**Background**

An operator of AI computing halls wants an immersion liquid cooled server, together with the slot that receives it in the rack. Its halls have no cooling air. The rack supplies an insulating fluid that boils at about 48 °C, and condenses the vapour. Staff work from the front aisle while neighbouring servers run.

**Goals**

- Carry eight accelerator modules (80 x 146 mm, 350 W), two processors (56 x 74 mm, 200 W) and sixteen DDR5 memory modules (133.35 x 31.25 mm, 6 W). The accelerators' and processors' heat leaves through a 46 x 56 mm face.
- One person removes or refits the server without tools, spilling no fluid. Fitting takes at most 50 N at each hand.
- The server can't drop out before a lift trolley stands under it.
- Staff can see at least 450 x 300 mm of the working electronics.
- Volume: 2,000 a year.

**Constraints**

- Server and slot, with the server home: at most 120 mm wide, 550 mm high and 1,250 mm deep, without the rack's pipes.
- Filled server: at most 65 kg, the trolley's limit.
- Supply: 300 V DC, at most 4 kW a slot. Three 200G data links run to the rear, where the slot has bays for four rack modules.
- Fluid: 1.6 kg/l, supplied at 0.2 bar. Each kilowatt boils off 0.38 l/min and makes 0.9 l/s of vapour, of about 11 kg/m³.
- Rack pipes: liquid by a 3/4 in ASME BPE clamp ferrule, vapour by a 2.5 in ISO 2852 clamp ferrule. The service cart fills and drains through UQD04.
- Pressure in the server never exceeds 0.6 bar gauge. In a cold, closed vessel the fluid's pressure falls to 0.65 bar below the room's.
- Connections between server and slot accept 1 mm of offset.
- A stuck server may be pulled with 550 N.

---

**What the brief asks of the bath**

The modules take 8 x 350 + 2 x 200 + 16 x 6 = 3,296 W. With conversion losses I plan for 3.6 kW, or 12 A at 300 V. That boils off 3.6 x 0.38 = 1.4 l/min and makes 3.2 l/s of vapour. The vessel sees three loads: pressure when the vapour can't leave, 0.65 bar of vacuum when cold, and a 550 N pull at the front.

**Decisions**

1. **Each server is its own closed vessel.** One open tank for the whole rack would expose every server's bath whenever one is lifted out. Cold plates on the ten large chips would need twenty hose joints, and would leave memory and converters without cooling. A closed blade covers everything and leaves with its fluid inside.

2. **Liquid below, vapour along the top edge.** The blade stands on edge, 83 mm thick. Level prisms at 355, 360 and 365 mm hold the surface above the memory, which ends at 338 mm. About 50 mm of vapour space remains under the top wall. The vapour port is at 396 mm, above a perforated plate that calms froth. A solenoid valve, shut at rest, admits liquid. The lowest prism stops the converters.

3. **A ribbed cast tub.** The shell is A356 aluminium with a 6 mm floor, 8 mm walls and a 25 mm rear wall for the ports. Machining it from solid would start with a 51 kg block (735 x 430 x 60 mm). Twenty-one upright ribs, 11 mm above the floor, let bubbles pass and carry the vacuum. At the widest pitch, 39 mm, a rib with its strip of floor takes 0.065 x 39 x 396²/8 = 50 Nm. That gives about 104 MPa at its crest.

4. **A glass pane in a bolted lid.** The opening is 528 x 372 mm. Toughened glass 12 mm thick sees 0.46 x 0.065 x 372²/12² = 29 MPa under vacuum, and bows about 1 mm. Polycarbonate of that thickness has about a thirtieth of the stiffness and would bow into the memory, 8.5 mm below. The pane floats between rubber gaskets squeezed from 2 to 1.6 mm. The lid lands metal to metal on a 3.5 mm cord in a 2.7 mm groove, a 23% squeeze. The 36 M4 screws that hold it down stand outside the seal. At 0.5 bar they share 14 kN, about 400 N each.

5. **Boiling on sprung copper plates.** A GPU's heat spreads from 26 cm² of chip to 67 cm² of porous copper foil, 5.3 W/cm². Four springs, each compressed 4.2 mm at 41.7 N/mm, press with 700 N. That is 0.27 MPa on the indium sheet between chip and plate. Screw shoulders set the spring length, so it doesn't depend on the fitter.

6. **48 V inside.** The bus carries 72 A. At 12 V it would carry 288 A, with sixteen times the loss in the same copper. Six 15 A converters alone bridge the 6 mm gap between the 300 V board and the 48 V board. Each copper link has 77 mm² beside its screw hole, so it runs at 0.9 A/mm².

7. **Blind docking in a fixed sequence.** Hand-fitted hoses would add steps and chances to spill. Instead tapered posts enter the bulkhead 35 mm before home, and the fluid noses enter their sockets at 18 mm. The nose's full diameter reaches its seal at 11.5 mm; the poppet's ring leaves its bore only at 9.5 mm. Earth makes first. Two short sense pins make last and part first, so the converters stop before the power poles open.

8. **Levers for the last 12 mm.** Open poppets push back with 110 + 57 = 167 N, before rail friction, seals, sleeves and contacts. A jacking screw would need a tool. Two levers claw into the guides, and also eject the blade. Each claw is its lever's fulcrum, so at mid-grip each hand gives 84 x 23/(23 + 55) = 25 N for the poppets alone. Sprung latches hold the levers shut.

9. **Rails, catch and hoist.** The upper rail is 16 mm wide and the lower 20 mm, so an inverted blade won't enter. A buffered catch stops the blade about 340 mm out. The middle of its shell is then still some 65 mm inside the guides' front ends. Two M8 threads in the top take lifting eyes.

10. **Relief from the vapour space.** The valve sits at 268 mm on the rear wall, below the surface, so a riser takes it to 398 mm, above the liquid. Its spring gives 14.7 x 0.385 = 5.7 N on a 15.5 mm seal circle, so it lifts at 0.3 bar. A pressure switch stops the converters at 0.25 bar.

**How each family is made at 2,000 a year**

- **Shell:** investment cast, heat-treated, then machined on rim, ports and rail seats. The process wants even walls and a generous inner foot radius, 7 mm under the thin walls.
- **Cover and window frame:** 6061 plate, laser cut and routed, so rebate corners are round.
- **Bezel, guides and manifold body:** sawn 6063 profiles, which need a constant section. The manifold's ends are brazing sheet.
- **Levers, latches, catch and handle:** laser-cut 6061 with drilled holes.
- **Boiling plates and frames:** stamped copper and stainless, each of one thickness.
- **Plugs, poppets, posts and relief valve:** turned stainless, with reliefs and lead-ins.
- **Bulkhead, shelf and cage:** punched and folded galvanised sheet, with holes clear of the bends.
- **Rails:** acetal, with slotted holes for thermal growth around one fixed screw.
- **Bought:** modules, converters, glass, O-rings, sockets, solenoid valve, switches, drain coupling and fasteners.

**Order of assembly**

1. Press the riser's foot into the bare shell and flare it through the relief port, while that port is still open.
2. Fit pressure switch, drain coupling, fluid plugs, relief valve, connectors and posts.
3. Screw in the boards, then the solenoid valve, earth tag and bus links.
4. Add modules, processors and memory; then plates, frames, springs and shoulder screws; then the perforated plate.
5. Build the lid as one unit, lay in the cord and tighten the lid crosswise.
6. Add rails, bezel, handle, latches and levers.
7. Braze the manifold, weld on its liquid port, build up the bulkhead and guides, and slide the blade in.

**Check against the brief**

- **Modules and four rear bays:** met by layout. Boiling at full power is to be tested.
- **Three data links:** to be tested. Plugs and sockets are in place, but the mainboard's fast lanes are still to be laid out.
- **Supply:** met by calculation, 3.6 kW of 4 kW.
- **Envelope:** met. It is 108 mm wide over the vapour port (limit 120), 492 mm high (550), and 1,124 mm deep from handle to shelf (1,250).
- **Filled mass:** to be weighed. Blade and slot are estimated at 43 kg dry; 10 l of fluid adds 16 kg, so the blade alone is below 59 kg.
- **View:** missed in a full rack, met only where nothing stands beside the pane. It shows 528 x 372 mm but faces sideways, so a docked neighbour hides it. Question to the buyer: do end slots suffice, or may every second slot stay empty, though the aisle then gets only a slanting view?
- **Tool-free removal:** met; latches, levers and catch work by hand, and every connection docks blind. **No spill:** to be tested.
- **Hand force:** missed by estimate. Sliding about 50 kg on acetal, at a friction of 0.2, takes 49 N a hand before the levers bite, and 58 N at 59 kg. On the levers, poppets and friction take 25 + 17 = 42 N, before the bought sockets add theirs. Rollers in the lower guide must carry the blade, though it then hits the catch harder; their size and spacing, and a buffer for that blow, have still to be worked out. The force on the levers, sockets included, is still to be measured.
- **Held until the trolley is there:** missed. The catch holds until someone lifts it, but doesn't sense the trolley, so the blade can fall on that person. A tongue on the docked trolley must lift it instead, with the catch covered against hands; the tongue's place and lift have to be worked out on the buyer's trolley. The buffer's impact is to be tested.
- **Offset of 1 mm:** met by hand sum; docking is to be tested. The sockets are bought with 2 mm of float. The posts can't pull down a blade that rests on its guide, so they need room in their holes: 11.2 mm would leave the 10 mm posts only 0.6 mm each way. Holes of 12.6 mm leave 1.3 mm, of which a hot blade's growth takes 0.2 mm at the upper post, so 1.1 mm remains.
- **Pressure under 0.6 bar:** to be tested. The valve is meant to pass the full boil-off at 0.5 bar.
- **Vacuum:** to be proof tested. Hand sums give 104 MPa in the ribs and 29 MPa in the glass, but don't cover the cover's strip between pane and rear wall, which must be worked out before that test.
- **Pull of 550 N:** met by hand sum. The handle bar sees 550 x 130/4 over 427 mm³, or 42 MPa, where 6061-T6 yields at about 240 MPa. The bezel's four M4 screws take about 138 N each.
- **Pipe and cart connections:** met, with clamp flanges of 25 mm (3/4 in) and 77.5 mm (2.5 in), and a UQD04 plug.
- **Fluid supply at 0.2 bar:** not shown yet. At full power the vapour leaves through two 10 mm ports in its poppet, at about 21 m/s. The pressure lost there and in the liquid's path has to be worked out, then measured, because the vessel's pressure holds back the liquid.

Weak spots still open:

- The low-level cut-out waits about 30 s, so that a drop in load doesn't trip it. That delay rests on estimated bubble volume and refill rate, to be measured on the first blade. If the supply fails, 1.4 x 0.5 = 0.7 l boils off meanwhile. Over about 350 cm² of surface that is 20 mm, from the lowest prism down to 335 mm, which bares the top 3 mm of the memory. The delay must therefore be cut to about 20 s, which leaves some 4 mm of cover, and drops in load be tried with it.
- The folded sheets keep square punched edges, which must be brushed by hand.
- The indium's contact under spring pressure needs checking on the first chips.

**Before release**

The trolley's tongue, the catch's cover and the rollers aren't yet in the model that follows. All of them hold up its release, the catch first, because a blade can fall. So do the buyer's answer on the view and his consent to a tongue on his trolley.

design.py (build123d, millimetres) builds the pieces and their assembly, and ends with product, the parts list, where each made piece names the folder of its shop programs. Its other words: bodies: what moves as one, the first standing still; joins: how the copies of a body hold; joints: a tree, each at 0 in the pose drawn; after: joints that move first; holds_by: the pair that keeps a setting, or hand, or load; stops: copies that meet at the end of a range; followers: pushed along until they touch; springs: their two ends; cables: drawn only; order: each copy with the way it comes from, and how far; show: about six seconds of the product at work; stands: false if it is held, hung or bolted down; mounted: what a wall, door or bench holds; comes_out: pulls right out; part_of: the larger machine; yearly: how many are made in a year; spec: the ratings, loads, sizes and flows of such a product; tools: tool points with their payload. Part 1 of 3:

FILE: design.py
"""Two-phase immersion blade server, docked in one slot of its rack."""

from math import asin, degrees, sqrt

from build123d import *

# Blade sizes run x from the front wall to the rear, y up from the bottom edge, z from the back to the window.

# Vessel
L, H, RIM = 735, 430, 60
MID = 38  # plane of the rails, levers and ports
FLOOR, WALL, REAR, STOCK = 6, 8, 25, 1.5
LUG, LUG_W = 9, 12  # the screw lugs stand outside the wall
INNER, INNER_R = LUG + WALL, 8
FOOT_R, REAR_FOOT_R = 7, 3  # the thin walls' full foot feeds the lugs as the casting freezes
RIB_W, RIB_TOP, BOSS_D, BOSS_TOP = 7, 17, 9, 20  # ribs for the 0.65 bar of vacuum in a cold blade
CORD, GROOVE_W, GROOVE_DEPTH = 3.5, 4.4, 2.7  # cover seal, squeezed 23%
COVER_T, FRAME_T, FRAME_L, SINK = 15, 8, 615, 9
WINDOW, WINDOW_AT, WINDOW_R = (528, 372), (307, 227), 8
GLASS_T, GLASS_LAP, GLASS_ROOM = 12, 5, 1.6
GASKET_T, GASKET_SET, GASKET_BACK, GASKET_LEG = 2, 1.6, 1, 4  # lips of 50 Shore, squeezed 20%
FRAME_REBATE = 4  # the pane lies partly in the frame and partly in the cover
REBATE_DEPTH = GLASS_T + 2 * GASKET_SET - FRAME_REBATE
COVER_TOP = RIM + COVER_T
GLASS_Z = COVER_TOP - REBATE_DEPTH + GASKET_SET
LUG_X = [LUG_W / 2 + i * (L - LUG_W) / 11 for i in range(12)]
LUG_Y = [LUG_W / 2 + i * (H - LUG_W) / 7 for i in range(8)]
LUGS = [(x, y) for x in LUG_X for y in LUG_Y if x in LUG_X[::11] or y in LUG_Y[::7]]
FRAME_LUGS = [p for p in LUGS if p[0] < FRAME_L]  # screws through frame and cover
COVER_LUGS = [p for p in LUGS if p not in FRAME_LUGS]
BAR_OUT = 13  # short screws close to the pane end in the cover, so that the lid comes off whole
BAR_X, BAR_Y = [WINDOW_AT[0] + side * (WINDOW[0] / 2 + BAR_OUT) for side in (-1, 1)], WINDOW_AT[1] - WINDOW[1] / 2 - BAR_OUT
FRAME_BAR = ([(x, y) for x in BAR_X for y in (BAR_Y, *LUG_Y[1:-1])] + [(x, BAR_Y) for x in LUG_X[1:9]]
             + [((a + b) / 2, LUG_Y[-1]) for a, b in zip(LUG_X[:9], LUG_X[1:])])
HOIST_X, HOIST_Z, HOIST_PAD = (INNER / 2, L - REAR / 2), 14, 30  # M8 threads in the top for two lifting eyes

# Boards and what they carry
BOARD_T, BOARD_R = 3.2, 4
BOARD_TOP = BOSS_TOP + BOARD_T
MAINBOARD, DC_BOARD = ((22, 20), (598, 408)), ((602, 212), (686, 370))
INLET_BOARD = ((602, 112), (686, 206))  # carries all that is at 300 V; only the isolating converters bridge the gap to the DC board
GPU_X, GPU_Y, CPU_X, CPU_Y = (77, 163, 258, 344), (97, 253), 479, (114, 271)
GPUS = [(x, y) for y in GPU_Y for x in GPU_X]
CPUS = [(CPU_X, y) for y in CPU_Y]
GPU = dict(base=(80, 146), bolts=(70, 136), springs=(67, 40), boiler=(78, 128), frame=(80, 138), opening=(56, 122), corner=10)
CPU = dict(base=(76, 122), bolts=(60, 110), springs=(65, 56), boiler=(76, 80), frame=(78, 116), opening=(54, 72), corner=20)
BASE_T, POST_TOP, CHIP_TOP, CHIP = 8, 11, 12, (46, 56)  # above the board
INDIUM_T, BOILER_T, FOIL_T, RETAINER_T = 0.2, 2.9, 0.5, 2
BOILER_R, RETAINER_R, OPENING_R = 6, 3, 2
SHOULDER_D, SHOULDER_L, SHOULDER_HOLE = 4, 20, 4.4
SHOULDER_HEAD, SHOULDER_THREAD, SHOULDER_NECK = (10, 3), 6, (2.3, 1)  # M3, with a neck so that the shoulder seats
SHOULDER_STEP, BOILER_TILT = 5.2, 0.6  # a step on the screws keeps a boiler from tilting while they are run down
BOILER_Z = BOARD_TOP + CHIP_TOP + INDIUM_T
RETAINER_Z = BOILER_Z + BOILER_T
DIMM, DIMM_SEAT, DIMM_SOCKET = (1.27, 133.35, 31.25), 2.4, (6.4, 148, 6.5)  # JEDEC DDR5 RDIMM
DIMM_BANK, DIMM_PITCH = 59, 8
DIMMS = [(x + side * DIMM_BANK + (i - 1.5) * DIMM_PITCH, y) for x, y in CPUS for side in (-1, 1) for i in range(4)]
INLET_VOLTS, BUS_VOLTS, BUS_AMPS = 300, 48, 72  # a 12 V bus would overload the boards' copper
WATTS, GPU_WATTS, CPU_WATTS, DIMM_WATTS, VALVE_WATTS = 3600, 350, 200, 6, 4
INLET_AT, INLET_PITCH, VALVE_LEADS_AT, INTERLOCK_AT = (644, 122), 15, (641, 305), (680, 301)  # terminal blocks on the boards
CONVERTER = (10, 105, 30)
CONVERTERS = [(610 + 13.5 * i, 242) for i in range(6)]
LINK, LINK_X, LINK_Y, LINK_SPAN = (56, 22, 5), 601, (317, 349), 34
TERMINAL = (16, 16, 10)
TERMINALS = [(LINK_X + side * LINK_SPAN / 2, y) for side in (-1, 1) for y in LINK_Y]
HEADER, HEADER_X, HEADER_Y = (28, 28, 20), 583, (45, 95, 145)
SENSOR, SENSOR_AT, PRISM_PITCH = (10, 16, 14), (655, 360), 5  # the cut-out's prism stands above every chip and regulator
EARTH_AT = (698, 175)
BAFFLE_X, BAFFLE_Y, BAFFLE_W, BAFFLE_LEG, BAFFLE_T = (24, 684), 372, 35, 24, 1
BAFFLE_SCREWS = [(42 + 136 * i, 388) for i in range(5)]
VENT_D, VENT_PITCH, VENT_COUNT = 5, (9, 9), (72, 3)
MAIN_SCREWS = [(586, y) for y in (70, 120, 200, 290)]
DC_RIBS = (617, 644, 671)  # between the converters
DC_SCREWS = [(x, y) for x in DC_RIBS[::2] for y in (225, 301, 365)]
INLET_SCREWS = [(x, 118) for x in DC_RIBS[::2]] + [(DC_RIBS[1], 150)]
BOARD_SCREWS = MAIN_SCREWS + DC_SCREWS + INLET_SCREWS


def grid(spacing, centres=((0, 0),)):
    """The four corners of a rectangular hole pattern about each centre."""
    return [(x + i * spacing[0] / 2, y + j * spacing[1] / 2) for x, y in centres for i in (-1, 1) for j in (-1, 1)]


MODULE_SCREWS = grid(GPU["bolts"], GPUS) + grid(CPU["bolts"], CPUS)
SPRING_SCREWS = grid(GPU["springs"], GPUS) + grid(CPU["springs"], CPUS)
BOSSES = MODULE_SCREWS + BAFFLE_SCREWS + BOARD_SCREWS
RIB_X = sorted({x for x, _ in MODULE_SCREWS + MAIN_SCREWS} | {*GPU_X, 414, CPU_X, 548, *DC_RIBS})

# Rear wall; lengths along a port count outward from the wall's face
VAPOUR = dict(y=396, thread=33, nose=32, seat=20, guide=27, hex=45, socket_hex=46, bore=15, port=10, spring=23.5)
LIQUID = dict(y=328, thread=20, nose=19, seat=10, guide=15, hex=28, socket_hex=32, bore=6.5, port=5, spring=12)
RELIEF_Y, POWER_Y, POST_Y = 268, 217, (18, 240)
DATA_Y = (77, 115, 153)  # one plug before each of the cage's three upper bays
DRAIN_AT, SWITCH_Y, RELIEF_Z = (23, 15), 356, 20
PITCH, TAIL, NECK, NECK_UNDER, PORT_DEPTH = 1.5, 10, 3, 2.3, 15  # ports sealed by an O-ring in the thread's neck
PORT_CORD, PORT_MOUTH, PORT_LEAD = 2.2, 1.25, 0.5
HEX_L, NOSE_END, SEAT_L, STEP, STROKE, SPARE = 8, 38, 5, 20, 12, 0.5
SEAT_LEAD = (2, 1.73)  # a 30 degree way in for the poppet's ring
OVERRUN = 1.5  # the levers set the blade's place; the posts stop it this much further in
POPPET_L, SKIRT_L, SKIRT_DEPTH = NOSE_END - STROKE + PORT_DEPTH - SPARE, STEP - STROKE + PORT_DEPTH - SPARE, 20.5
POPPET_CORD, POPPET_GLAND, POPPET_GROOVE, CROSS_AT = 1.5, 1.25, 2, 12
MOUTH, SLEEVE_L, NOSE_CORD = 20, 8, 2
# The relief valve lifts at 0.3 bar and passes the whole boil-off at 0.5; a pressure switch cuts the power before it lifts.
RELIEF_L, RELIEF_D, RELIEF_SEAT, RELIEF_BORE, RELIEF_LIFT = 34, 26, 9, 13, 4
OUTLET_D, OUTLET_AT = 8, 13.5  # four outlets round the seat
CAP_THREAD, CAP_L, CAP_HEAD, CAP_VENT, CAP_VENT_R = 22, 10, 3, 2.5, 7.5
DISC_D, DISC_AT, DISC_T, STEM_D, COLLAR_D = 19, 1.2, 2, 4, 9
CUP_D, CUP_LIP = 17, (16.6, 0.2)  # the pressure drives the seat ring outward, into a cup and behind its lip
RISER_D, RISER_WALL, RISER_SEAT, RISER_OUT, RISER_H = 14, 1, 13.97, 19, 130
NIPPLE, NIPPLE_L, SOLENOID_D, SOLENOID_NECK, SOLENOID_L = 10, 6.5, 24, 26, 74
FLANGE, FLANGE_SPAN, SPIGOT_D, SHROUD, SHROUD_END = (44, 24, 5), 35, 14, (26, 20), 42
FLANGE_Z = (MID - FLANGE_SPAN / 2, MID + FLANGE_SPAN / 2)
POST_HEX, POST_THREAD, POST_TAIL, POST_PIN, POST_PIN_L, POST_TAPER = 16, 8, 13, 10, 35, 10  # thread and pin
GUARD_Y, GUARD_FOOT, GUARD_LEG, GUARD_T = (60, 230), 15, 42, 1.5
GUARD_SCREWS, GUARD_Z = (73, 145, 217), 9.5

# Front and rails
BEZEL_D, BEZEL_WALL, BEZEL_SLOT = 33, 3, 10.6  # the slot is milled to size
BEZEL_SCREWS = LUG_Y[2:6]
GRIP_T, LEVER_T, PIN_D, PIN_L, PIN_PLAY, PUNCH_D = 10, 9.8, 6, 50, 0.2, 4.5
PIN_HOLE = PIN_D + PIN_PLAY
PIVOT, CLAW, CLAW_W = (-26, 14), 23, 8  # x, and distance from the top or bottom edge
LEVER_SWING = round(degrees(asin((-PIVOT[0] - BEZEL_WALL - CLAW_W / 2) / CLAW)), 1)  # until the claw meets the bezel
LATCH_PIVOT, LATCH_SWING = (-13, 97), 13
WASHER_ROOM = BEZEL_SLOT - LEVER_T
POCKET_D, POCKET_AT, POCKET_DEPTH = 7, (1, 24), 10  # for the latch spring
HANDLE_L, HANDLE_OUT, HANDLE_BAR, HANDLE_PIN = 150, 89, 20, (-16, 65)  # 40 of room for the fingers
PINS = [(x, y) for x, d in (PIVOT, LATCH_PIVOT, (HANDLE_PIN[0], H / 2 - HANDLE_PIN[1])) for y in (H - d, d)]
RAIL_X, RAIL_T, RAIL_SINK, RAIL_RAMP = (25, 725), 5, 9.4, (15, 3)
UPPER_RAIL_W, LOWER_RAIL_W = 16, 20  # the two widths keep an inverted blade out
RAIL_SCREWS = [LUG_X[i] for i in (1, 3, 5, 6, 8, 10)]
RAIL_FIXED, RAIL_GROWTH = RAIL_SCREWS[2], 2.5  # the other screws stand in slots, in which the warm acetal grows

# Slot
LIFT, GAP, SLOT_W = 24, 60, 80  # the blade's height over the floor, and its distance from the bulkhead
PLAY, TRACK_PLAY = 1.5, 0.6  # over the upper rail, of which a hot blade takes 0.4, and across the rails
GUIDE_X, GUIDE_WALL, GUIDE_LIP, GUIDE_FLARE = (-39, 788), 5, 4, 1.5
CLAW_SLOT = (11.5, 15)  # the claw draws the blade home on its front edge and ejects it on its rear edge
GUIDE_SCREWS, RACK_SCREWS, GUIDE_SCREW_DROP = (728, 774), (80, 360), 13
STOP_X, STOP_D = LUG_X[6], 5  # stops the blade 340 out, while its centre of mass is still between the guides
CATCH_X, CATCH_DROP, CATCH_LANE, CATCH_PIN_D = 4, 12, 27, 8
CATCH_R, CATCH_SWING, CATCH_SLOT, CATCH_POCKET = 55, 6.6, (23, 57), (-25, -2, 5.5)  # slot and pocket count from the pin
BUFFER = (20, CATCH_PIN_D + PIN_PLAY)  # the catch gives up to 10 on it when the blade runs against the stop
BULKHEAD_T, BULKHEAD_TOP, CHEEK, CHEEK_NOTCH, NOTCH_FLOOR = 2, 468, 82, (215, 279), 14
BEADS, BEAD, BEAD_X = (2, 16, 59, 73, 125, 140, 181), (54, 3, 2), 749
BACK = L + GAP + BULKHEAD_T
MANIFOLD_Y, MANIFOLD_L, MANIFOLD_W, END_T = (305, 354, 450), (83, 128), 76, 4
MANIFOLD_FRONT, MANIFOLD_WALL = 12, 6
MANIFOLD_SCREWS = [(y, MID + side * 29) for y in (315, 436) for side in (-1, 1)]
VAPOUR_PORT = dict(tube=63.5, bore=60, flange=77.5, length=22, spigot=END_T, groove=(70.5, 1.5))  # ISO 2852 clamp ferrule, 2.5 in, with its gasket's groove
LIQUID_PORT = dict(tube=19, bore=15.75, flange=25, length=75, spigot=MANIFOLD_WALL, groove=(20.3, 1))  # ASME BPE clamp ferrule, 3/4 in
VAPOUR_PORT_AT = (78, 402)
PAN_T, PAN_L, PAN_W = 1.2, 238, SLOT_W + 2 * BULKHEAD_T
CAGE_TOP, CAGE_EAR, CAGE_EAR_HOLE, CAGE_SCREWS = 202, 20, 12, (10, 90, 170)
CAGE_MID, CAGE_H = (CAGE_TOP - LIFT) / 2, CAGE_TOP + LIFT
LANCE, LANCE_X, LANCE_Y = (80, 6), 76, (-8, 57, 96, 145, 185)
CAGE_EYE, CAGE_EYE_X, CAGE_EYE_Y = 4.5, 25, [y + 3 for y in LANCE_Y]
CAGE_SLOT, CAGE_SLOT_X, CAGE_SLOT_Y = (100, 5), 72, (36, 75, 123, 162)
CAGE_HOLE, CAGE_HOLE_X, CAGE_HOLE_Y = 24, (139, 193), (-6, 61, 100, 146, 184)
SHELF_Y, SHELF_LEG, SHELF_HOLE, SHELF_SPAN = 250, 22, 13, 48
RACK_HOLE_D, RACK_HOLE = 5.5, (PAN_L - 25, 12)  # the rack's frame holds the far ends of shelf and cage
CLINCH = {3: (6.3, 1.5, 4.2), 4: (7.9, 2, 5.4)}  # self-clinching nuts: body, height, shank
PAN_SCREWS = ([(y, MID + side * (PAN_W / 2 - CAGE_EAR_HOLE)) for side in (-1, 1) for y in CAGE_SCREWS]
              + [(SHELF_Y + SHELF_HOLE, MID + side * SHELF_SPAN / 2) for side in (-1, 1)])

EDGE_BREAK = 0.3  # on cut edges that a hand meets
DRILL_POINT = 0.3  # length of a 118 degree point, in diameters


def port_floor(size, d):
    """Depth of a port's drilled floor at diameter d."""
    return PORT_DEPTH + DRILL_POINT * (size["thread"] - PITCH - d)


POPPET_AT = SPARE - PORT_DEPTH

# Coil springs of stainless wire
BOILER_SPRING = dict(wire=1.8, outer=10, active_coils=4, free_length=18.1,  # 175 N each, 0.27 MPa on the indium
                     fitted_length=BOARD_TOP + POST_TOP + SHOULDER_L - RETAINER_Z - RETAINER_T)
VAPOUR_SPRING = dict(wire=2.2, outer=VAPOUR["spring"], active_coils=5.5, free_length=52,  # shuts with 64 N
                     fitted_length=POPPET_AT + SKIRT_DEPTH + port_floor(VAPOUR, VAPOUR["spring"]))
LIQUID_SPRING = dict(wire=1.4, outer=LIQUID["spring"], active_coils=11, free_length=45,  # shuts with 26 N
                     fitted_length=POPPET_AT + SKIRT_DEPTH + port_floor(LIQUID, LIQUID["spring"]))
RELIEF_SPRING = dict(wire=0.7, outer=11, active_coils=5, free_length=26.5, fitted_length=RELIEF_L - CAP_L - RELIEF_SEAT - DISC_AT - DISC_T)
LATCH_SPRING = dict(wire=0.7, outer=6, active_coils=9, free_length=23, fitted_length=POCKET_DEPTH - POCKET_AT[0] - LATCH_PIVOT[0] - BEZEL_WALL)
POCKET_DRILLED = POCKET_DEPTH - DRILL_POINT * (POCKET_D - LATCH_SPRING["outer"])
CATCH_SPRING = dict(wire=0.7, outer=LATCH_SPRING["outer"], active_coils=5, free_length=14.2,  # 5 to 9 N at the tab
                    fitted_length=CATCH_DROP - GUIDE_WALL + sum(CATCH_POCKET[1:]) + POCKET_DEPTH - POCKET_DRILLED)

UP = (Align.CENTER, Align.CENTER, Align.MIN)
DOWN = (Align.CENTER, Align.CENTER, Align.MAX)
CUT = Mode.SUBTRACT


def panel(low, high, radius=0):
    """A rectangle between two corners."""
    with BuildSketch() as sketch:
        with Locations(low):
            Rectangle(high[0] - low[0], high[1] - low[1], align=Align.MIN)
        if radius:
            fillet(sketch.vertices(), radius)
    return sketch.sketch


def turned(profile):
    """A body of revolution about z, from (diameter, z) corners."""
    with BuildPart() as body:
        with BuildSketch(Plane.XZ):
            Polygon(*[(d / 2, z) for d, z in profile], align=None)
        revolve(axis=Axis.Z)
    return body.part


def from_hex_bar(profile, across_flats):
    """A turned body that keeps the bar's flats."""
    with BuildPart() as body:
        add(turned(profile))
        with BuildSketch():
            RegularPolygon(across_flats / 2, 6, major_radius=False)
        extrude(amount=max(abs(z) for _, z in profile), both=True, mode=Mode.INTERSECT)
    return body.part


def flange(start, end, leg, t):
    """A flange folded up on a radius of one thickness, to the right of the line from start to end."""
    along = Vector(end) - Vector(start)
    with BuildPart() as fold:
        with BuildSketch(Plane(start, x_dir=along.cross(Vector(0, 0, 1)), z_dir=-along)):
            with Locations((0, 2 * t)):
                Circle(2 * t)
                Circle(t, mode=CUT)
                Rectangle(2 * t, 2 * t, align=(Align.MIN, Align.MAX), mode=Mode.INTERSECT)
            add(panel((t, 2 * t), (2 * t, leg)))
        extrude(amount=-along.length)
    return fold.part


# ---- Vessel ----

def cavity(end, foot_r):
    """The room inside the walls, from the front wall to x = end."""
    with BuildPart() as room:
        with BuildSketch(Plane.XY.offset(FLOOR)):
            add(panel((INNER, INNER), (end, H - INNER), INNER_R))
        extrude(amount=RIM)
        fillet(room.edges().group_by(Axis.Z)[0], foot_r)
    return room.part


def seal_line(grow=0):
    edge = LUG + WALL / 2 - grow
    return panel((edge, edge), (L - edge, H - edge), INNER_R + WALL / 2 + grow)


def window(grow=0):
    with BuildSketch() as sketch:
        with Locations(WINDOW_AT):
            RectangleRounded(WINDOW[0] + 2 * grow, WINDOW[1] + 2 * grow, WINDOW_R + grow)
    return sketch.sketch


def shell_casting():
    """The tub as cast, with stock on the rim, the bosses, the rear face and the rails' seats."""
    with BuildPart() as tub:
        with BuildSketch() as plan:
            add(panel((LUG, LUG), (L - REAR, H - LUG)))
            add(panel((L - REAR, -STOCK), (L + STOCK, H + STOCK)))
            for x in LUG_X[1:-1]:
                add(panel((x - LUG_W / 2, -STOCK), (x + LUG_W / 2, H + STOCK)))
            for y in LUG_Y[1:-1]:
                add(panel((0, y - LUG_W / 2), (INNER, y + LUG_W / 2)))
            for low, high in ((-STOCK, INNER), (H - HOIST_PAD, H + STOCK)):
                add(panel((0, low), (INNER, high)))
            fillet(plan.vertices().filter_by(lambda v: v.X < L), 3)
        extrude(amount=RIM + STOCK)
        add(cavity(L, FOOT_R) & cavity(L - REAR, REAR_FOOT_R), mode=CUT)
        with BuildSketch(Plane.XZ.offset(-H / 2)) as ribs:  # upright, so that bubbles pass
            add(panel((INNER, 0), (L - REAR, FLOOR)))
            with Locations([(x, 0) for x in RIB_X]):
                Rectangle(RIB_W, RIB_TOP, align=(Align.CENTER, Align.MIN))
            chamfer(ribs.vertices().filter_by(lambda v: 0 < v.Y < RIB_TOP - 1 and INNER < v.X < L - REAR), 1.5)  # the roots' radii
        extrude(amount=H / 2 - LUG - WALL / 2, both=True)
        with Locations(*BOSSES, EARTH_AT):
            Cylinder(BOSS_D / 2, BOSS_TOP + STOCK, align=UP)
        with Locations([(x, y, FLOOR) for x, y in (*BOSSES, EARTH_AT) if x not in RIB_X]):
            Cone(BOSS_D / 2 + 2, BOSS_D / 2, 2, align=UP)
    return tub.part

def shell_side_holes():
    """(mouth, way in, [(diameter, depth), ...], thread, thread depth) of each hole in the walls."""
    rear, holes = (-1, 0, 0), []
    for y, z, thread, through in ((VAPOUR["y"], MID, VAPOUR["thread"], VAPOUR["seat"]), (LIQUID["y"], MID, LIQUID["thread"], NIPPLE),
                                  (RELIEF_Y, RELIEF_Z, LIQUID["thread"], RISER_SEAT)):
        holes.append(((L, y, z), rear, [(thread + PORT_MOUTH, NECK), (thread - PITCH, PORT_DEPTH), (through, REAR)], thread, TAIL + 2))
    holes += [((L, *place), rear, [(NIPPLE, REAR)], 0, 0) for place in (DRAIN_AT, (SWITCH_Y, MID))]
    holes += [((L, y, MID), rear, [(SPIGOT_D, REAR)], 0, 0) for y in (POWER_Y, *DATA_Y)]
    holes += [((L, y, MID), rear, [(6.75, POST_TAIL + 5)], POST_THREAD, POST_TAIL + 2) for y in POST_Y]
    holes += [((L, y, z), rear, [(2.5, 8)], 3, 6) for y in (POWER_Y, *DATA_Y) for z in FLANGE_Z]
    holes += [((L, y, GUARD_Z), rear, [(2.5, 8)], 3, 6) for y in GUARD_SCREWS]
    holes += [((0, y, MID), (1, 0, 0), [(3.3, 11)], 4, 8.5) for y in BEZEL_SCREWS]
    holes += [((x, y, MID), (0, way, 0), [(3.3, 11)], 4, 8.5) for x in RAIL_SCREWS for y, way in ((0, 1), (H, -1))]
    holes += [((x, H, HOIST_Z), (0, -1, 0), [(6.75, 20)], 8, 17) for x in HOIST_X]
    return holes + [((STOP_X, H, MID - CATCH_LANE), (0, -1, 0), [(4.2, 11.5)], STOP_D, 9.5)]

LUG_TAP, BOSS_TAP, SHORT_TAP = (4, 13.5, 3.3, 16), (3, 10, 2.5, 12), (4, 9, 3.3, 11.5)  # thread, its depth, drill, its depth


def drilled(d, depth):
    """A drilled hole with its point, from z = 0 down."""
    return turned([(0, 0), (d, 0), (d, -depth), (0, -depth - DRILL_POINT * d)])


def ring_lead(thread):
    """The chamfer that leads a port's O-ring into its mouth."""
    return turned([(0, 0), (thread + PORT_MOUTH + 2 * PORT_LEAD, 0), (thread + PORT_MOUTH, -PORT_LEAD), (0, -PORT_LEAD)])


def tapped(thread, depth, drill, drill_depth):
    """A blind tapped hole, from z = 0 down."""
    return turned([(0, 0), (thread, 0), (thread, -depth), (drill, -depth), (drill, -drill_depth), (0, -drill_depth - DRILL_POINT * drill)])


def side_hole(steps, thread, depth):
    """A stepped hole in a wall, from z = 0 down."""
    with BuildPart() as room:
        add([drilled(d, deep) for d, deep in steps])
        if thread:
            Cylinder(thread / 2, depth, align=DOWN)
        if thread > POST_THREAD:
            add(ring_lead(thread))
    return room.part


def make_shell():
    side_holes = [Plane(mouth, z_dir=-Vector(way)) * side_hole(*hole) for mouth, way, *hole in shell_side_holes()]
    with BuildPart() as shell:
        add(shell_casting())
        Box(L, H, RIM, align=Align.MIN, mode=Mode.INTERSECT)
        with Locations([(x, y, BOSS_TOP) for x, y in (*BOSSES, EARTH_AT)]):
            Cylinder(BOSS_D / 2 + 1, STOCK, align=UP, mode=CUT)
        with BuildSketch(Plane.XY.offset(RIM)):
            add(seal_line(GROOVE_W / 2))
            add(seal_line(-GROOVE_W / 2), mode=CUT)
        extrude(amount=-GROOVE_DEPTH, mode=CUT)
        with Locations([(x, y, RIM) for x, y in LUGS]):
            add(tapped(*LUG_TAP), mode=CUT)
        with Locations([(x, y, BOSS_TOP) for x, y in BOSSES]):
            add(tapped(*BOSS_TAP), mode=CUT)
        add([Pos(*EARTH_AT, BOSS_TOP) * tapped(*SHORT_TAP), *side_holes], mode=CUT)
    return shell.part


def make_cover_seal():
    with BuildPart() as ring:
        path = seal_line().wire()
        with BuildSketch(Plane(path @ 0, z_dir=path % 0)):
            Circle(CORD / 2)
        sweep(path=path)
    return ring.part


def cover_plan(length):
    return panel((0, 0), (length, H), 3)


def cover_outline(length=L):
    return cover_plan(length) - window()


def make_cover():
    with BuildPart() as cover:
        extrude(cover_outline(), COVER_T)
        with BuildSketch(Plane.XY.offset(COVER_T)):
            add(window(GLASS_LAP + GLASS_ROOM))
        extrude(amount=-REBATE_DEPTH, mode=CUT)
        with Locations([(x, y, COVER_T) for x, y in FRAME_LUGS]):
            Hole(2.25)
        with Locations([(x, y, COVER_T) for x, y in COVER_LUGS]):
            CounterSinkHole(2.25, SINK / 2, counter_sink_angle=90)
        with Locations([(x, y, COVER_T) for x, y in FRAME_BAR]):
            add(tapped(*SHORT_TAP), mode=CUT)
    return cover.part


def make_window_frame():
    with BuildPart() as frame:
        extrude(cover_outline(FRAME_L), FRAME_T)
        chamfer(frame.edges().group_by(Axis.Z)[-1], EDGE_BREAK)
        extrude(window(GLASS_LAP + GLASS_ROOM), FRAME_REBATE, mode=CUT)
        with Locations([(x, y, FRAME_T) for x, y in FRAME_LUGS + FRAME_BAR]):
            CounterSinkHole(2.25, SINK / 2, counter_sink_angle=90)
    return frame.part


def make_window():
    with BuildPart() as pane:
        extrude(window(GLASS_LAP), GLASS_T)
    return pane.part


def make_window_gasket():
    """A ring of L section, one on each face of the pane"""
    with BuildPart() as gasket:
        with BuildSketch(Plane.XY.offset(-GASKET_T)):
            add(window(GLASS_LAP + GASKET_BACK))
            add(window(), mode=CUT)
        extrude(amount=GASKET_T + GASKET_LEG)
        add(make_window(), mode=CUT)
    return gasket.part


BAFFLE_VENTS = ((BAFFLE_X[0] + BAFFLE_X[1]) / 2, -BAFFLE_W / 2 - 2)


def make_anti_boil_plate():
    x0, x1 = BAFFLE_X
    with BuildPart() as plate:
        with BuildSketch():
            add(panel((x0, -BAFFLE_W), (x1, -2 * BAFFLE_T)))
            with Locations(BAFFLE_VENTS), GridLocations(*VENT_PITCH, *VENT_COUNT):
                Circle(VENT_D / 2, mode=CUT)
        extrude(amount=BAFFLE_T)
        add(flange((x1, -2 * BAFFLE_T), (x0, -2 * BAFFLE_T), BAFFLE_LEG, BAFFLE_T))
        with BuildSketch(Plane.XZ):
            with Locations([(x, y - BAFFLE_Y) for x, y in BAFFLE_SCREWS]):
                Circle(1.7)
        extrude(amount=BAFFLE_T, mode=CUT)
    return plate.part


# ---- Electronics ----

def board(corners, holes):
    with BuildPart() as pcb:
        with BuildSketch():
            add(panel(*corners, BOARD_R))
            with Locations(holes):
                Circle(1.6, mode=CUT)
        extrude(amount=BOARD_T)
    return pcb.part


def make_mainboard():
    return board(MAINBOARD, MODULE_SCREWS + MAIN_SCREWS + BAFFLE_SCREWS)


def make_dc_board():
    return board(DC_BOARD, DC_SCREWS)


def make_inlet_board():
    return board(INLET_BOARD, INLET_SCREWS)


def carrier(site):
    """A module's base on four feet, with tapped posts for the boiler's screws."""
    with BuildPart() as base:
        with BuildSketch(Plane.XY.offset(BASE_T - 3)):
            RectangleRounded(*site["base"], 3)
        extrude(amount=3)
        with Locations(grid(site["bolts"])):
            Cylinder(3.5, BASE_T, align=UP)
            Cylinder(1.7, BASE_T, align=UP, mode=CUT)
        with Locations(grid(site["springs"])):
            Cylinder(3.5, POST_TOP, align=UP)
            Cylinder(1.5, POST_TOP, align=UP, mode=CUT)
    return base.part


MEZZANINE = (48, 34)


def make_gpu_module():
    with BuildPart() as module:
        add(carrier(GPU))
        Box(*MEZZANINE, BASE_T, align=UP)
        with Locations((0, 0, BASE_T)):
            Box(*CHIP, CHIP_TOP - BASE_T, align=UP)
    return module.part


PACKAGE = (56, 74)


def make_cpu_socket():
    with BuildPart() as socket:
        add(carrier(CPU))
        Box(*PACKAGE, BASE_T, align=UP)
        with Locations((0, 0, BASE_T)):
            Box(PACKAGE[0] + 0.2, PACKAGE[1] + 0.2, 2, align=DOWN, mode=CUT)
    return socket.part


def make_cpu():
    with BuildPart() as cpu:
        Box(*PACKAGE, 2, align=DOWN)
        Box(*CHIP, CHIP_TOP - BASE_T, align=UP)
    return cpu.part


def slab(width, length, thickness):
    with BuildPart() as block:
        Box(width, length, thickness, align=UP)
    return block.part


def boiler(site):
    with BuildPart() as plate:
        with BuildSketch():
            RectangleRounded(*site["boiler"], BOILER_R)
            with Locations(grid(site["springs"])):
                Circle(SHOULDER_HOLE / 2, mode=CUT)
        extrude(amount=BOILER_T)
    return plate.part


def retainer(site):
    with BuildPart() as frame:
        with BuildSketch() as plan:
            Rectangle(*site["frame"])
            chamfer(plan.vertices(), site["corner"])
            fillet(plan.vertices(), RETAINER_R)
            RectangleRounded(*site["opening"], OPENING_R, mode=CUT)
            with Locations(grid(site["springs"])):
                Circle(SHOULDER_HOLE / 2, mode=CUT)
        extrude(amount=RETAINER_T)
    return frame.part


def foil(site):
    with BuildPart() as layer:
        with BuildSketch():
            RectangleRounded(site["opening"][0] - 1, site["opening"][1] - 1, OPENING_R)
        extrude(amount=FOIL_T)
    return layer.part


def make_gpu_boiler():
    return boiler(GPU)


def make_cpu_boiler():
    return boiler(CPU)


def make_gpu_frame():
    return retainer(GPU)


def make_cpu_frame():
    return retainer(CPU)


DIMM_NOTCH = 16


def make_dimm():
    with BuildPart() as module:
        Box(*DIMM, align=UP)
        with Locations((0, 0, 12), (0, 0, 24.5)), GridLocations(1, 12, 1, 10):
            Box(DIMM[0] + 2, 10, 10.5)
        with Locations([(0, side * DIMM[1] / 2, DIMM_NOTCH) for side in (-1, 1)]):
            Box(DIMM[0], 4, 3, mode=CUT)
    return module.part


def make_dimm_socket():
    end, catch = DIMM[1] / 2, DIMM_SEAT + DIMM_NOTCH - 1.4
    with BuildPart() as socket:
        Box(*DIMM_SOCKET, align=UP)
        with Locations((0, 0, DIMM_SEAT)):
            Box(DIMM[0], DIMM[1] + 0.2, DIMM_SOCKET[2], align=UP, mode=CUT)
        with BuildSketch(Plane.YZ):  # end latches
            Polygon((end + 0.1, 0), (end + 2, 0), (end + 2, catch + 2), (DIMM_SOCKET[1] / 2, catch + 7), (DIMM_SOCKET[1] / 2 - 2, catch + 8),
                    (end + 0.1, catch + 2.5), (end - 0.6, catch), (end + 0.1, catch), align=None)
            mirror(about=Plane.YZ)
        extrude(amount=1.5, both=True)
    return socket.part


def make_converter():
    with BuildPart() as unit:
        Box(2, *CONVERTER[1:], align=UP)
        with Locations((0, 0, 2)):
            with Locations((0, 44), (0, -28)):  # chokes
                Box(CONVERTER[0], 13, CONVERTER[2] - 4, align=UP)
            with Locations((0, 20), (0, -4)):  # planar transformers
                Box(CONVERTER[0] - 3, 22, CONVERTER[2] - 6, align=UP)
    return unit.part


def make_terminal():
    with BuildPart() as block:
        Box(*TERMINAL, align=UP)
        Hole(3)
    return block.part


def link_outline():
    with BuildSketch() as plan:
        RectangleRounded(*LINK[:2], 3)
        with GridLocations(LINK_SPAN, 0, 2, 1):
            Circle(3.3, mode=CUT)
    return plan.sketch


def make_bus_link():
    with BuildPart() as link:
        extrude(link_outline(), LINK[2])
    return link.part


def make_network_header():
    with BuildPart() as header:
        Box(*HEADER, align=UP)
        with Locations((HEADER[0] / 4, 0, HEADER[2])), GridLocations(0, HEADER[1] / 3, 1, 2):
            Box(HEADER[0] / 2, 1, 2, mode=CUT)
    return header.part


def make_level_sensor():
    with BuildPart() as sensor:
        Box(*SENSOR, align=UP)
        with Locations((0, 0, SENSOR[2])), GridLocations(0, PRISM_PITCH, 1, 3):  # cut-out, low and high prisms
            Cone(2.2, 0.5, 3, align=UP)
    return sensor.part


def connector_flange():
    with BuildPart() as plate:
        with BuildSketch():
            RectangleRounded(*FLANGE[:2], 3)
            with GridLocations(FLANGE_SPAN, 0, 2, 1):
                Circle(1.7, mode=CUT)
        extrude(amount=FLANGE[2])
    return plate.part


RECESS, FLANGE_RING = (22, 16, 16), (16, 2)
CONTACTS = ((-7, 9), (0, 12), (7, 9))  # place and length: the earth pin makes first
SENSE, SENSE_D, SENSE_L = ((-2, 5.5), (2, 5.5)), 1, 4  # the socket joins these pins last, and they stop the converters 5 before the poles part


def wall_plug(power):
    floor = SHROUD_END - RECESS[2]
    with BuildPart() as plug:
        add(connector_flange())
        Box(*SHROUD, SHROUD_END, align=UP)
        Cylinder(SPIGOT_D / 2 - 0.2, REAR + 4, align=DOWN)
        add(turned([(16, 0), (21.4, 0), (21.4, 1.5), (16, 1.5)]), mode=CUT)
        with Locations((0, 0, floor)):
            Box(*RECESS, align=UP, mode=CUT)
        chamfer(plug.faces().sort_by(Axis.Z)[-1].inner_wires()[0].edges(), 1.5)
        for x, length in CONTACTS:
            with Locations((x, 0, floor)):
                Cylinder(1.25, length, align=UP) if power else Box(5, 1.6, CONTACTS[0][1], align=UP)
        if power:
            with Locations([(x, y, floor) for x, y in SENSE]):
                Cylinder(SENSE_D / 2, SENSE_L, align=UP)
    return plug.part


def rack_socket(power):
    reach = GAP - SHROUD_END + RECESS[2] - 2
    with BuildPart() as socket:
        Box(RECESS[0] - 0.4, RECESS[1] - 0.4, reach, align=UP)
        chamfer(socket.edges().group_by(Axis.Z)[-1], 1.5)
        add(connector_flange())
        Box(*SHROUD, GAP - SHROUD_END - 2, align=UP)
        Cylinder(SPIGOT_D / 2 - 0.2, 120 if power else 12, align=DOWN)  # to the rack's busbar or rear modules
        with Locations([(x, 0, reach) for x, _ in CONTACTS]):
            Cylinder(1.25, 13, align=DOWN, mode=CUT) if power else Box(5.2, 1.6, 10, align=DOWN, mode=CUT)
        if power:
            with Locations([(x, y, reach) for x, y in SENSE]):
                Hole(SENSE_D / 2, SENSE_L + 1)
    return socket.part


# ---- Couplings and valves ----

def tail(thread):
    """Outline of a port's male thread and neck, from its tip up to the shoulder at z = 0."""
    neck = thread - NECK_UNDER
    return [(thread - 2, -TAIL), (thread, 1 - TAIL), (thread, -NECK), (neck, -NECK), (neck, 0)]


def hexagon(across_flats, length=HEX_L):
    """Outline of a hexagon with its corners turned off."""
    over = across_flats * 2 / sqrt(3) + 0.2
    return [(across_flats - 1, 0), (over, 1.5), (over, length - 1.5), (across_flats - 1, length)]


def plug_outside(size):
    return tail(size["thread"]) + hexagon(size["hex"]) + [(size["nose"], HEX_L), (size["nose"], NOSE_END - 3), (size["nose"] - 3, NOSE_END)]


def plug_inside(size):
    gallery, lead_d, lead_at = size["guide"] - 2, size["seat"] + SEAT_LEAD[0], NOSE_END - SEAT_L - SEAT_LEAD[1]
    return [(size["seat"], NOSE_END), (size["seat"], NOSE_END - SEAT_L), (lead_d, lead_at), (gallery, lead_at - DRILL_POINT * (gallery - lead_d)),
            (gallery, STEP), (size["guide"], STEP), (size["guide"], -TAIL)]


def make_vapour_plug():
    return from_hex_bar(plug_outside(VAPOUR) + plug_inside(VAPOUR), VAPOUR["hex"])


def make_liquid_plug():
    return from_hex_bar(plug_outside(LIQUID) + plug_inside(LIQUID), LIQUID["hex"])


POPPET_RING_AT = POPPET_L - SEAT_L / 2


def poppet_outside(size):
    skirt, head = size["guide"] - 0.1, size["seat"] - 0.1
    return [(skirt - 0.6, 0), (skirt, 0.3), (skirt, SKIRT_L), (head, SKIRT_L), (head, POPPET_L)]


def poppet(size):
    root, recess = size["seat"] - 2 * POPPET_GLAND, size["spring"] + 0.5
    low, high = POPPET_RING_AT - POPPET_GROOVE / 2, POPPET_RING_AT + POPPET_GROOVE / 2
    with BuildPart() as body:
        add(turned([(0, 0), *poppet_outside(size), (0, POPPET_L)]))
        add(turned([(root, low), (size["seat"], low), (size["seat"], high), (root, high)]), mode=CUT)
        Cylinder(recess / 2, SKIRT_DEPTH, align=UP, mode=CUT)
        Cylinder(size["bore"] / 2, POPPET_L - SEAT_L - 1, align=UP, mode=CUT)
        with Locations((0, 0, POPPET_L - CROSS_AT)):
            Cylinder(size["port"] / 2, size["seat"], rotation=(90, 0, 0), mode=CUT)
    return body.part


def make_vapour_poppet():
    return poppet(VAPOUR)


def make_liquid_poppet():
    return poppet(LIQUID)


SOCKET_FACE = GAP + BULKHEAD_T
NOSE_RING_AT = MOUTH + 3.5


def fluid_socket(size):
    """The rack's flat-face half: its fixed stem opens the plug's poppet."""
    bore, body, way = size["nose"] + 0.2, size["nose"] + 11, size["thread"] - 7
    face, back, end = NOSE_END - STROKE, NOSE_END + SLEEVE_L + OVERRUN + SPARE, SOCKET_FACE + TAIL
    with BuildPart() as socket:
        add(turned([(bore + 3, MOUTH), (body, MOUTH), (body, SOCKET_FACE), *[(d, SOCKET_FACE - z) for d, z in tail(size["thread"])[::-1]],
                    (way, end), (way, GAP - 2), (bore, GAP - 2), (bore, back), (bore + 2, back), (bore + 2, face), (bore, face), (bore, MOUTH + 1.5)]))
        with Locations((0, 0, NOSE_RING_AT)):
            Cylinder(size["nose"] / 2 + 0.8 * NOSE_CORD, 2.6, mode=CUT)
        add(turned([(0, face), (size["seat"] - 0.1, face), (size["seat"] - 0.1, face + 2), (4, face + 4), (4, end), (0, end)]))
        with Locations((0, 0, end)):
            Box(way + 1, 3, 4, align=DOWN)
        with BuildSketch(Plane.XY.offset(MOUTH + 2)):  # for a socket spanner, from the aisle
            RegularPolygon(size["socket_hex"] / 2, 6, major_radius=False)
            Circle(body / 2, mode=CUT)
        extrude(amount=HEX_L)
    return socket.part


def socket_sleeve(size):
    return turned([(size["seat"], 0), (size["nose"] + 2, 0), (size["nose"] + 2, SLEEVE_L), (size["seat"], SLEEVE_L)])


def make_solenoid_valve():
    with BuildPart() as valve:
        Cylinder(NIPPLE / 2, NIPPLE_L, align=DOWN)
        with BuildSketch():
            RegularPolygon(6, 6, major_radius=False)
        extrude(amount=SOLENOID_NECK)
        add(turned([(0, SOLENOID_NECK), (SOLENOID_D - 2, SOLENOID_NECK), (SOLENOID_D - 2, 46), (SOLENOID_D, 46), (SOLENOID_D, SOLENOID_L), (0, SOLENOID_L)]))
        with Locations((0, 0, 39)):
            Cylinder(3, SOLENOID_L, align=DOWN, mode=CUT)
        with Locations(Plane((0, 0, 36), z_dir=(0, -1, 0))):  # outlet, downward
            Cylinder(3, SOLENOID_D, align=UP, mode=CUT)
    return valve.part


def nipple(profile, across_flats):
    """A fitting with a taper thread below z = 0, and a hexagon above it."""
    with BuildPart() as fitting:
        add(turned([(0, -NIPPLE_L), (NIPPLE, -NIPPLE_L), (NIPPLE, NIPPLE_HEX), *profile, (0, profile[-1][1])]))
        with BuildSketch():
            RegularPolygon(across_flats / 2, 6, major_radius=False)
        extrude(amount=NIPPLE_HEX)
    return fitting.part


NIPPLE_HEX, SWITCH_L, DRAIN_L = 6, 22, 36


def make_pressure_switch():
    return nipple([(14, NIPPLE_HEX), (14, SWITCH_L)], 14)


def make_drain_coupling():  # UQD04 plug, shut
    steps = ((15.4, DRAIN_L - NIPPLE_HEX), (15.4, 25.7), (11.4, 25.7), (11.4, 21.5), (15.4, 21), (15.4, 19), (11.07, 16.1), (11.07, 1), (10, 0))
    return nipple([(d, DRAIN_L - behind_tip) for d, behind_tip in steps], 17)


RELIEF_OUTSIDE = tail(LIQUID["thread"]) + hexagon(LIQUID["hex"]) + [(RELIEF_D, HEX_L), (RELIEF_D, RELIEF_L - 0.5), (RELIEF_D - 1, RELIEF_L)]
RELIEF_CHAMBER, RELIEF_TAP = CAP_THREAD - PITCH, CAP_L + 2

def make_relief_body():
    inside = [(CAP_THREAD, RELIEF_L), (CAP_THREAD, RELIEF_L - RELIEF_TAP), (RELIEF_CHAMBER, RELIEF_L - RELIEF_TAP),
              (RELIEF_CHAMBER, RELIEF_SEAT), (RELIEF_BORE, RELIEF_SEAT), (RELIEF_BORE, -TAIL)]
    with BuildPart() as body:
        add(from_hex_bar(RELIEF_OUTSIDE + inside, LIQUID["hex"]))
        with Locations(Pos(0, 0, OUTLET_AT) * Rot(90, 0, 0), Pos(0, 0, OUTLET_AT) * Rot(0, 90, 0)):
            Cylinder(OUTLET_D / 2, 2 * RELIEF_D, mode=CUT)
    return body.part


COLLAR_END = RELIEF_L - CAP_L - RELIEF_SEAT - RELIEF_LIFT
RELIEF_POPPET = [(CUP_D, DISC_AT), (CUP_D, CUP_LIP[1]), CUP_LIP, (CUP_LIP[0], 0), (DISC_D, 0), (DISC_D, DISC_AT + DISC_T),
                 (COLLAR_D, DISC_AT + DISC_T), (COLLAR_D, COLLAR_END),
                 (STEM_D - 0.1, COLLAR_END), (STEM_D - 0.1, COLLAR_END + 10), (STEM_D - 1, COLLAR_END + 10.5)]


def make_relief_poppet():
    return turned([(0, DISC_AT), *RELIEF_POPPET, (0, RELIEF_POPPET[-1][1])])


def make_relief_cap():
    with BuildPart() as cap:
        add(turned([(STEM_D, -CAP_L), *tail(CAP_THREAD), (RELIEF_D, 0), (RELIEF_D, CAP_HEAD), (STEM_D, CAP_HEAD)]))
        with PolarLocations(CAP_VENT_R, 4):  # vents, which also take a pin spanner
            Hole(CAP_VENT / 2)
    return cap.part


def mitred_tube(start, end):
    with BuildPart() as tube:
        with BuildSketch(Plane.XY.offset(start)):
            Circle(RISER_D / 2)
            Circle(RISER_D / 2 - RISER_WALL, mode=CUT)
        extrude(amount=end - start + RISER_D)
        split(bisect_by=Plane((0, 0, end), z_dir=(1, 0, -1)))
    return tube.part


def make_riser():
    return mitred_tube(0, RISER_H)


def make_riser_foot():
    """Welded to the riser; its end is flared onto the port's floor, through the port."""
    bore = RISER_D - 2 * RISER_WALL
    with BuildPart() as foot:
        add(mitred_tube(0, RISER_OUT))
        add(turned([(bore, 0), (RISER_D, 0), (RISER_D + 2, -0.6), (RISER_D + 1, -1.5), (bore, -0.6)]))
    return foot.part

POST_OUTSIDE = [(POST_THREAD - 1.6, -POST_TAIL), (POST_THREAD, 0.8 - POST_TAIL), (POST_THREAD, -NECK), (6, -NECK), (6, 0),
                *hexagon(POST_HEX, GAP - OVERRUN), (POST_PIN, GAP - OVERRUN), (POST_PIN, GAP + POST_PIN_L - POST_TAPER), (POST_PIN - 6, GAP + POST_PIN_L)]


def make_guide_post():
    return from_hex_bar([(0, -POST_TAIL), *POST_OUTSIDE, (0, GAP + POST_PIN_L)], POST_HEX)


def make_reinforcing_plate():
    y0, y1 = GUARD_Y
    with BuildPart() as plate:
        with BuildSketch():
            add(panel((y0, 2 * GUARD_T), (y1, GUARD_FOOT)))
            with Locations([(y, GUARD_Z) for y in GUARD_SCREWS]):
                Circle(1.7, mode=CUT)
        extrude(amount=GUARD_T)
        add(flange((y0, 2 * GUARD_T), (y1, 2 * GUARD_T), GUARD_LEG, GUARD_T))
    return plate.part


# ---- Front and rails ----

def bezel_section(stock=0):
    w, s = BEZEL_WALL, BEZEL_SLOT / 2
    with BuildSketch() as section:
        add(panel((-BEZEL_D, -MID), (0, MID)))
        add(panel((-BEZEL_D, stock - s), (-w, s - stock)), mode=CUT)
        for y in (s + w, w - MID):
            add(panel((w - BEZEL_D, y), (0, y + MID - s - 2 * w)), mode=CUT)
        fillet(section.vertices().filter_by(lambda v: abs(v.Y) > s + 1), 0.5)
    return section.sketch


def make_bezel():
    with BuildPart() as bezel:
        extrude(bezel_section(), H)
        with BuildSketch(Plane.XZ.offset(MID)):
            with Locations(PINS):
                Circle(PIN_D / 2)
        extrude(amount=-PIN_L, mode=CUT)
        with BuildSketch(Plane.XZ.offset(-MID)):  # for a punch that drives the pins out
            with Locations(PINS):
                Circle(PUNCH_D / 2)
        extrude(amount=BEZEL_WALL, mode=CUT)
        with BuildSketch(Plane.YZ):
            with Locations([(0, y) for y in BEZEL_SCREWS]):
                Circle(2.25)
        extrude(amount=-BEZEL_WALL, mode=CUT)
    return bezel.part


def lever_outline():
    with BuildSketch() as plan:
        Polygon((2, -7), (-4, 6), (-55, -18), (-55, -93), (2, -93), (2, -85), (-2, -81), (-8, -81), (-8, -85), (-45, -85), (-45, -25), align=None)
        fillet(plan.vertices().filter_by(lambda v: v.X < -40), 5)
        Circle(8)
        with Locations((0, CLAW / 2)):
            SlotCenterToCenter(CLAW, CLAW_W, rotation=90)
    return plan.sketch


def make_lever():
    with BuildPart() as lever:
        extrude(lever_outline(), LEVER_T / 2, both=True)
        Hole(PIN_HOLE / 2)
    return lever.part


def latch_outline():
    back = POCKET_AT[0]
    with BuildSketch() as plan:  # heel, hook with its ramp, thumb pad, back
        Polygon((10, -14), (7, 3), (back, 9), (back, 40), (-26, 46), (-33, 46), (-33, 9), (-23, -1.2), (-21.1, -1.2), (-21.1, 3), (-7, 3),
                (-7, -4), (3, -14), align=None)
        fillet(plan.vertices().filter_by(lambda v: v.X < -30), 3)
    return plan.sketch


def make_latch():
    with BuildPart() as latch:
        extrude(latch_outline(), GRIP_T / 2, both=True)
        Hole(PIN_HOLE / 2)
        with Locations(Plane(POCKET_AT, z_dir=(1, 0, 0))):
            add(drilled(POCKET_D, POCKET_DRILLED), mode=CUT)
    return latch.part


def handle_outline():
    with BuildSketch() as plan:
        add(panel((-HANDLE_OUT, -HANDLE_L / 2), (-BEZEL_WALL, HANDLE_L / 2)))
        fillet(plan.vertices().group_by(Axis.X)[0], HANDLE_BAR)
        add(panel((HANDLE_BAR - 4 - HANDLE_OUT, HANDLE_BAR - HANDLE_L / 2), (HANDLE_BAR, HANDLE_L / 2 - HANDLE_BAR), 8), mode=CUT)
    return plan.sketch


def make_handle():
    with BuildPart() as handle:
        extrude(handle_outline(), GRIP_T / 2, both=True)
        with Locations([(HANDLE_PIN[0], side * HANDLE_PIN[1]) for side in (-1, 1)]):
            Hole(PIN_HOLE / 2)
    return handle.part


def rail_outline(width):
    with BuildSketch() as plan:
        add(panel((RAIL_X[0], -width / 2), (RAIL_X[1], width / 2)))
        chamfer(plan.vertices(), 5)
    return plan.sketch


def rail_slot(x, width):
    with BuildSketch() as slot:
        with Locations((x, 0)):
            Circle(width / 2) if x == RAIL_FIXED else SlotCenterToCenter(RAIL_GROWTH, width)
    return slot.sketch


def rail(width):
    (run, fall), end = RAIL_RAMP, RAIL_X[1]
    with BuildPart() as strip:
        extrude(rail_outline(width), RAIL_T)
        with BuildSketch(Plane.XZ):
            Polygon((end - run, RAIL_T), (end, RAIL_T - fall), (end, RAIL_T), align=None)
        extrude(amount=width, both=True, mode=CUT)
        for x in RAIL_SCREWS:
            extrude(rail_slot(x, 4.5), RAIL_T, mode=CUT)
            extrude(Pos(0, 0, RAIL_T) * rail_slot(x, RAIL_SINK), (4.5 - RAIL_SINK) / 2, taper=45, mode=CUT)
    return strip.part


def make_upper_rail():
    return rail(UPPER_RAIL_W)


def make_lower_rail():
    return rail(LOWER_RAIL_W)


# ---- Slot ----

def guide_section(rail_width):
    w, leg = GUIDE_WALL, LIFT - RAIL_T
    with BuildSketch() as section:
        add(panel((-SLOT_W / 2, -leg), (SLOT_W / 2, 0)))
        add(panel((w - SLOT_W / 2, -leg), (SLOT_W / 2 - w, -w)), mode=CUT)
        with GridLocations(rail_width + TRACK_PLAY + w, 0, 2, 1):
            Rectangle(w, GUIDE_LIP, align=(Align.CENTER, Align.MIN))
        fillet(section.vertices(), 0.4)
    return section.sketch


def claw_slot():
    front = PIVOT[0] - CLAW_W / 2
    return panel((front, -CLAW_SLOT[1] / 2), (front + CLAW_SLOT[0], CLAW_SLOT[1] / 2), 2.2)


def catch_slot():
    return panel((CATCH_X + CATCH_SLOT[0], -CATCH_LANE - BEZEL_SLOT / 2), (CATCH_X + CATCH_SLOT[1], BEZEL_SLOT / 2 - CATCH_LANE), 2.2)


def guide(rail_width):
    with BuildPart() as channel:
        with BuildSketch(Plane.YZ.offset(GUIDE_X[0])):
            add(guide_section(rail_width))
        extrude(amount=GUIDE_X[1] - GUIDE_X[0])
        extrude(claw_slot(), -GUIDE_WALL, mode=CUT)
        with BuildSketch(Plane.XZ):
            with Locations([(x, -GUIDE_SCREW_DROP) for x in GUIDE_SCREWS + RACK_SCREWS]):
                Circle(2)
            Polygon((GUIDE_X[0], -GUIDE_FLARE), (GUIDE_X[0] + GUIDE_FLARE + GUIDE_LIP, GUIDE_LIP), (GUIDE_X[0], GUIDE_LIP), align=None)
        extrude(amount=SLOT_W / 2, both=True, mode=CUT)
    return channel.part


def make_lower_guide():
    return guide(LOWER_RAIL_W)


def make_upper_guide():
    with BuildPart() as channel:
        add(guide(UPPER_RAIL_W))
        extrude(catch_slot(), -GUIDE_WALL, mode=CUT)
        with Locations((CATCH_X, 0, -CATCH_DROP)):
            Cylinder(CATCH_PIN_D / 2, SLOT_W, rotation=(90, 0, 0), mode=CUT)
    return channel.part


def catch_outline():
    rest, tab = GUIDE_WALL - CATCH_DROP, CATCH_POCKET[1]
    with BuildSketch() as plan:  # finger tab, seat on the guide, ramp, nose, back
        Polygon((-60, tab), (-12, tab), (-4, -6.3), (14, rest), (36, rest), (47, -16.5), (60, -16.5), (60, 0), (32, 7), (-36, 7), (-60, 2), align=None)
        Circle(CATCH_R, mode=Mode.INTERSECT)  # the stop face is an arc about the pin, so it lifts without pushing the blade back
        fillet(plan.vertices().filter_by(lambda v: v.X < -50 or v.Y > 0), 2)
    return plan.sketch


def catch_window():
    """Holds the pin at its front end, and the buffer behind the pin."""
    r = (CATCH_PIN_D + PIN_PLAY) / 2
    with BuildSketch() as plan:
        add(panel((0, -r), (CATCH_PIN_D / 2 + BUFFER[0], r)))
        fillet(plan.vertices().group_by(Axis.X)[-1], 2.2)
        Circle(r)
    return plan.sketch


def make_catch():
    with BuildPart() as catch:
        extrude(catch_outline() - catch_window(), GRIP_T / 2, both=True)
        with Locations(Plane(CATCH_POCKET[:2], z_dir=(0, -1, 0))):
            add(drilled(POCKET_D, CATCH_POCKET[2]), mode=CUT)
    return catch.part


def make_catch_buffer():
    with BuildPart() as block:
        extrude(panel((CATCH_PIN_D / 2, -BUFFER[1] / 2), (CATCH_PIN_D / 2 + BUFFER[0], BUFFER[1] / 2), 2.2), GRIP_T / 2, both=True)
    return block.part


GUIDE_Y = (-RAIL_T, H + RAIL_T + PLAY)
CATCH_AT = (CATCH_X, GUIDE_Y[1] + CATCH_DROP)
CATCH_SEAT = (CATCH_X + CATCH_POCKET[0], GUIDE_Y[1] + GUIDE_WALL)
CHEEK_SCREWS = [(x, y) for x in GUIDE_SCREWS for y in (GUIDE_Y[0] - GUIDE_SCREW_DROP, GUIDE_Y[1] + GUIDE_SCREW_DROP)]
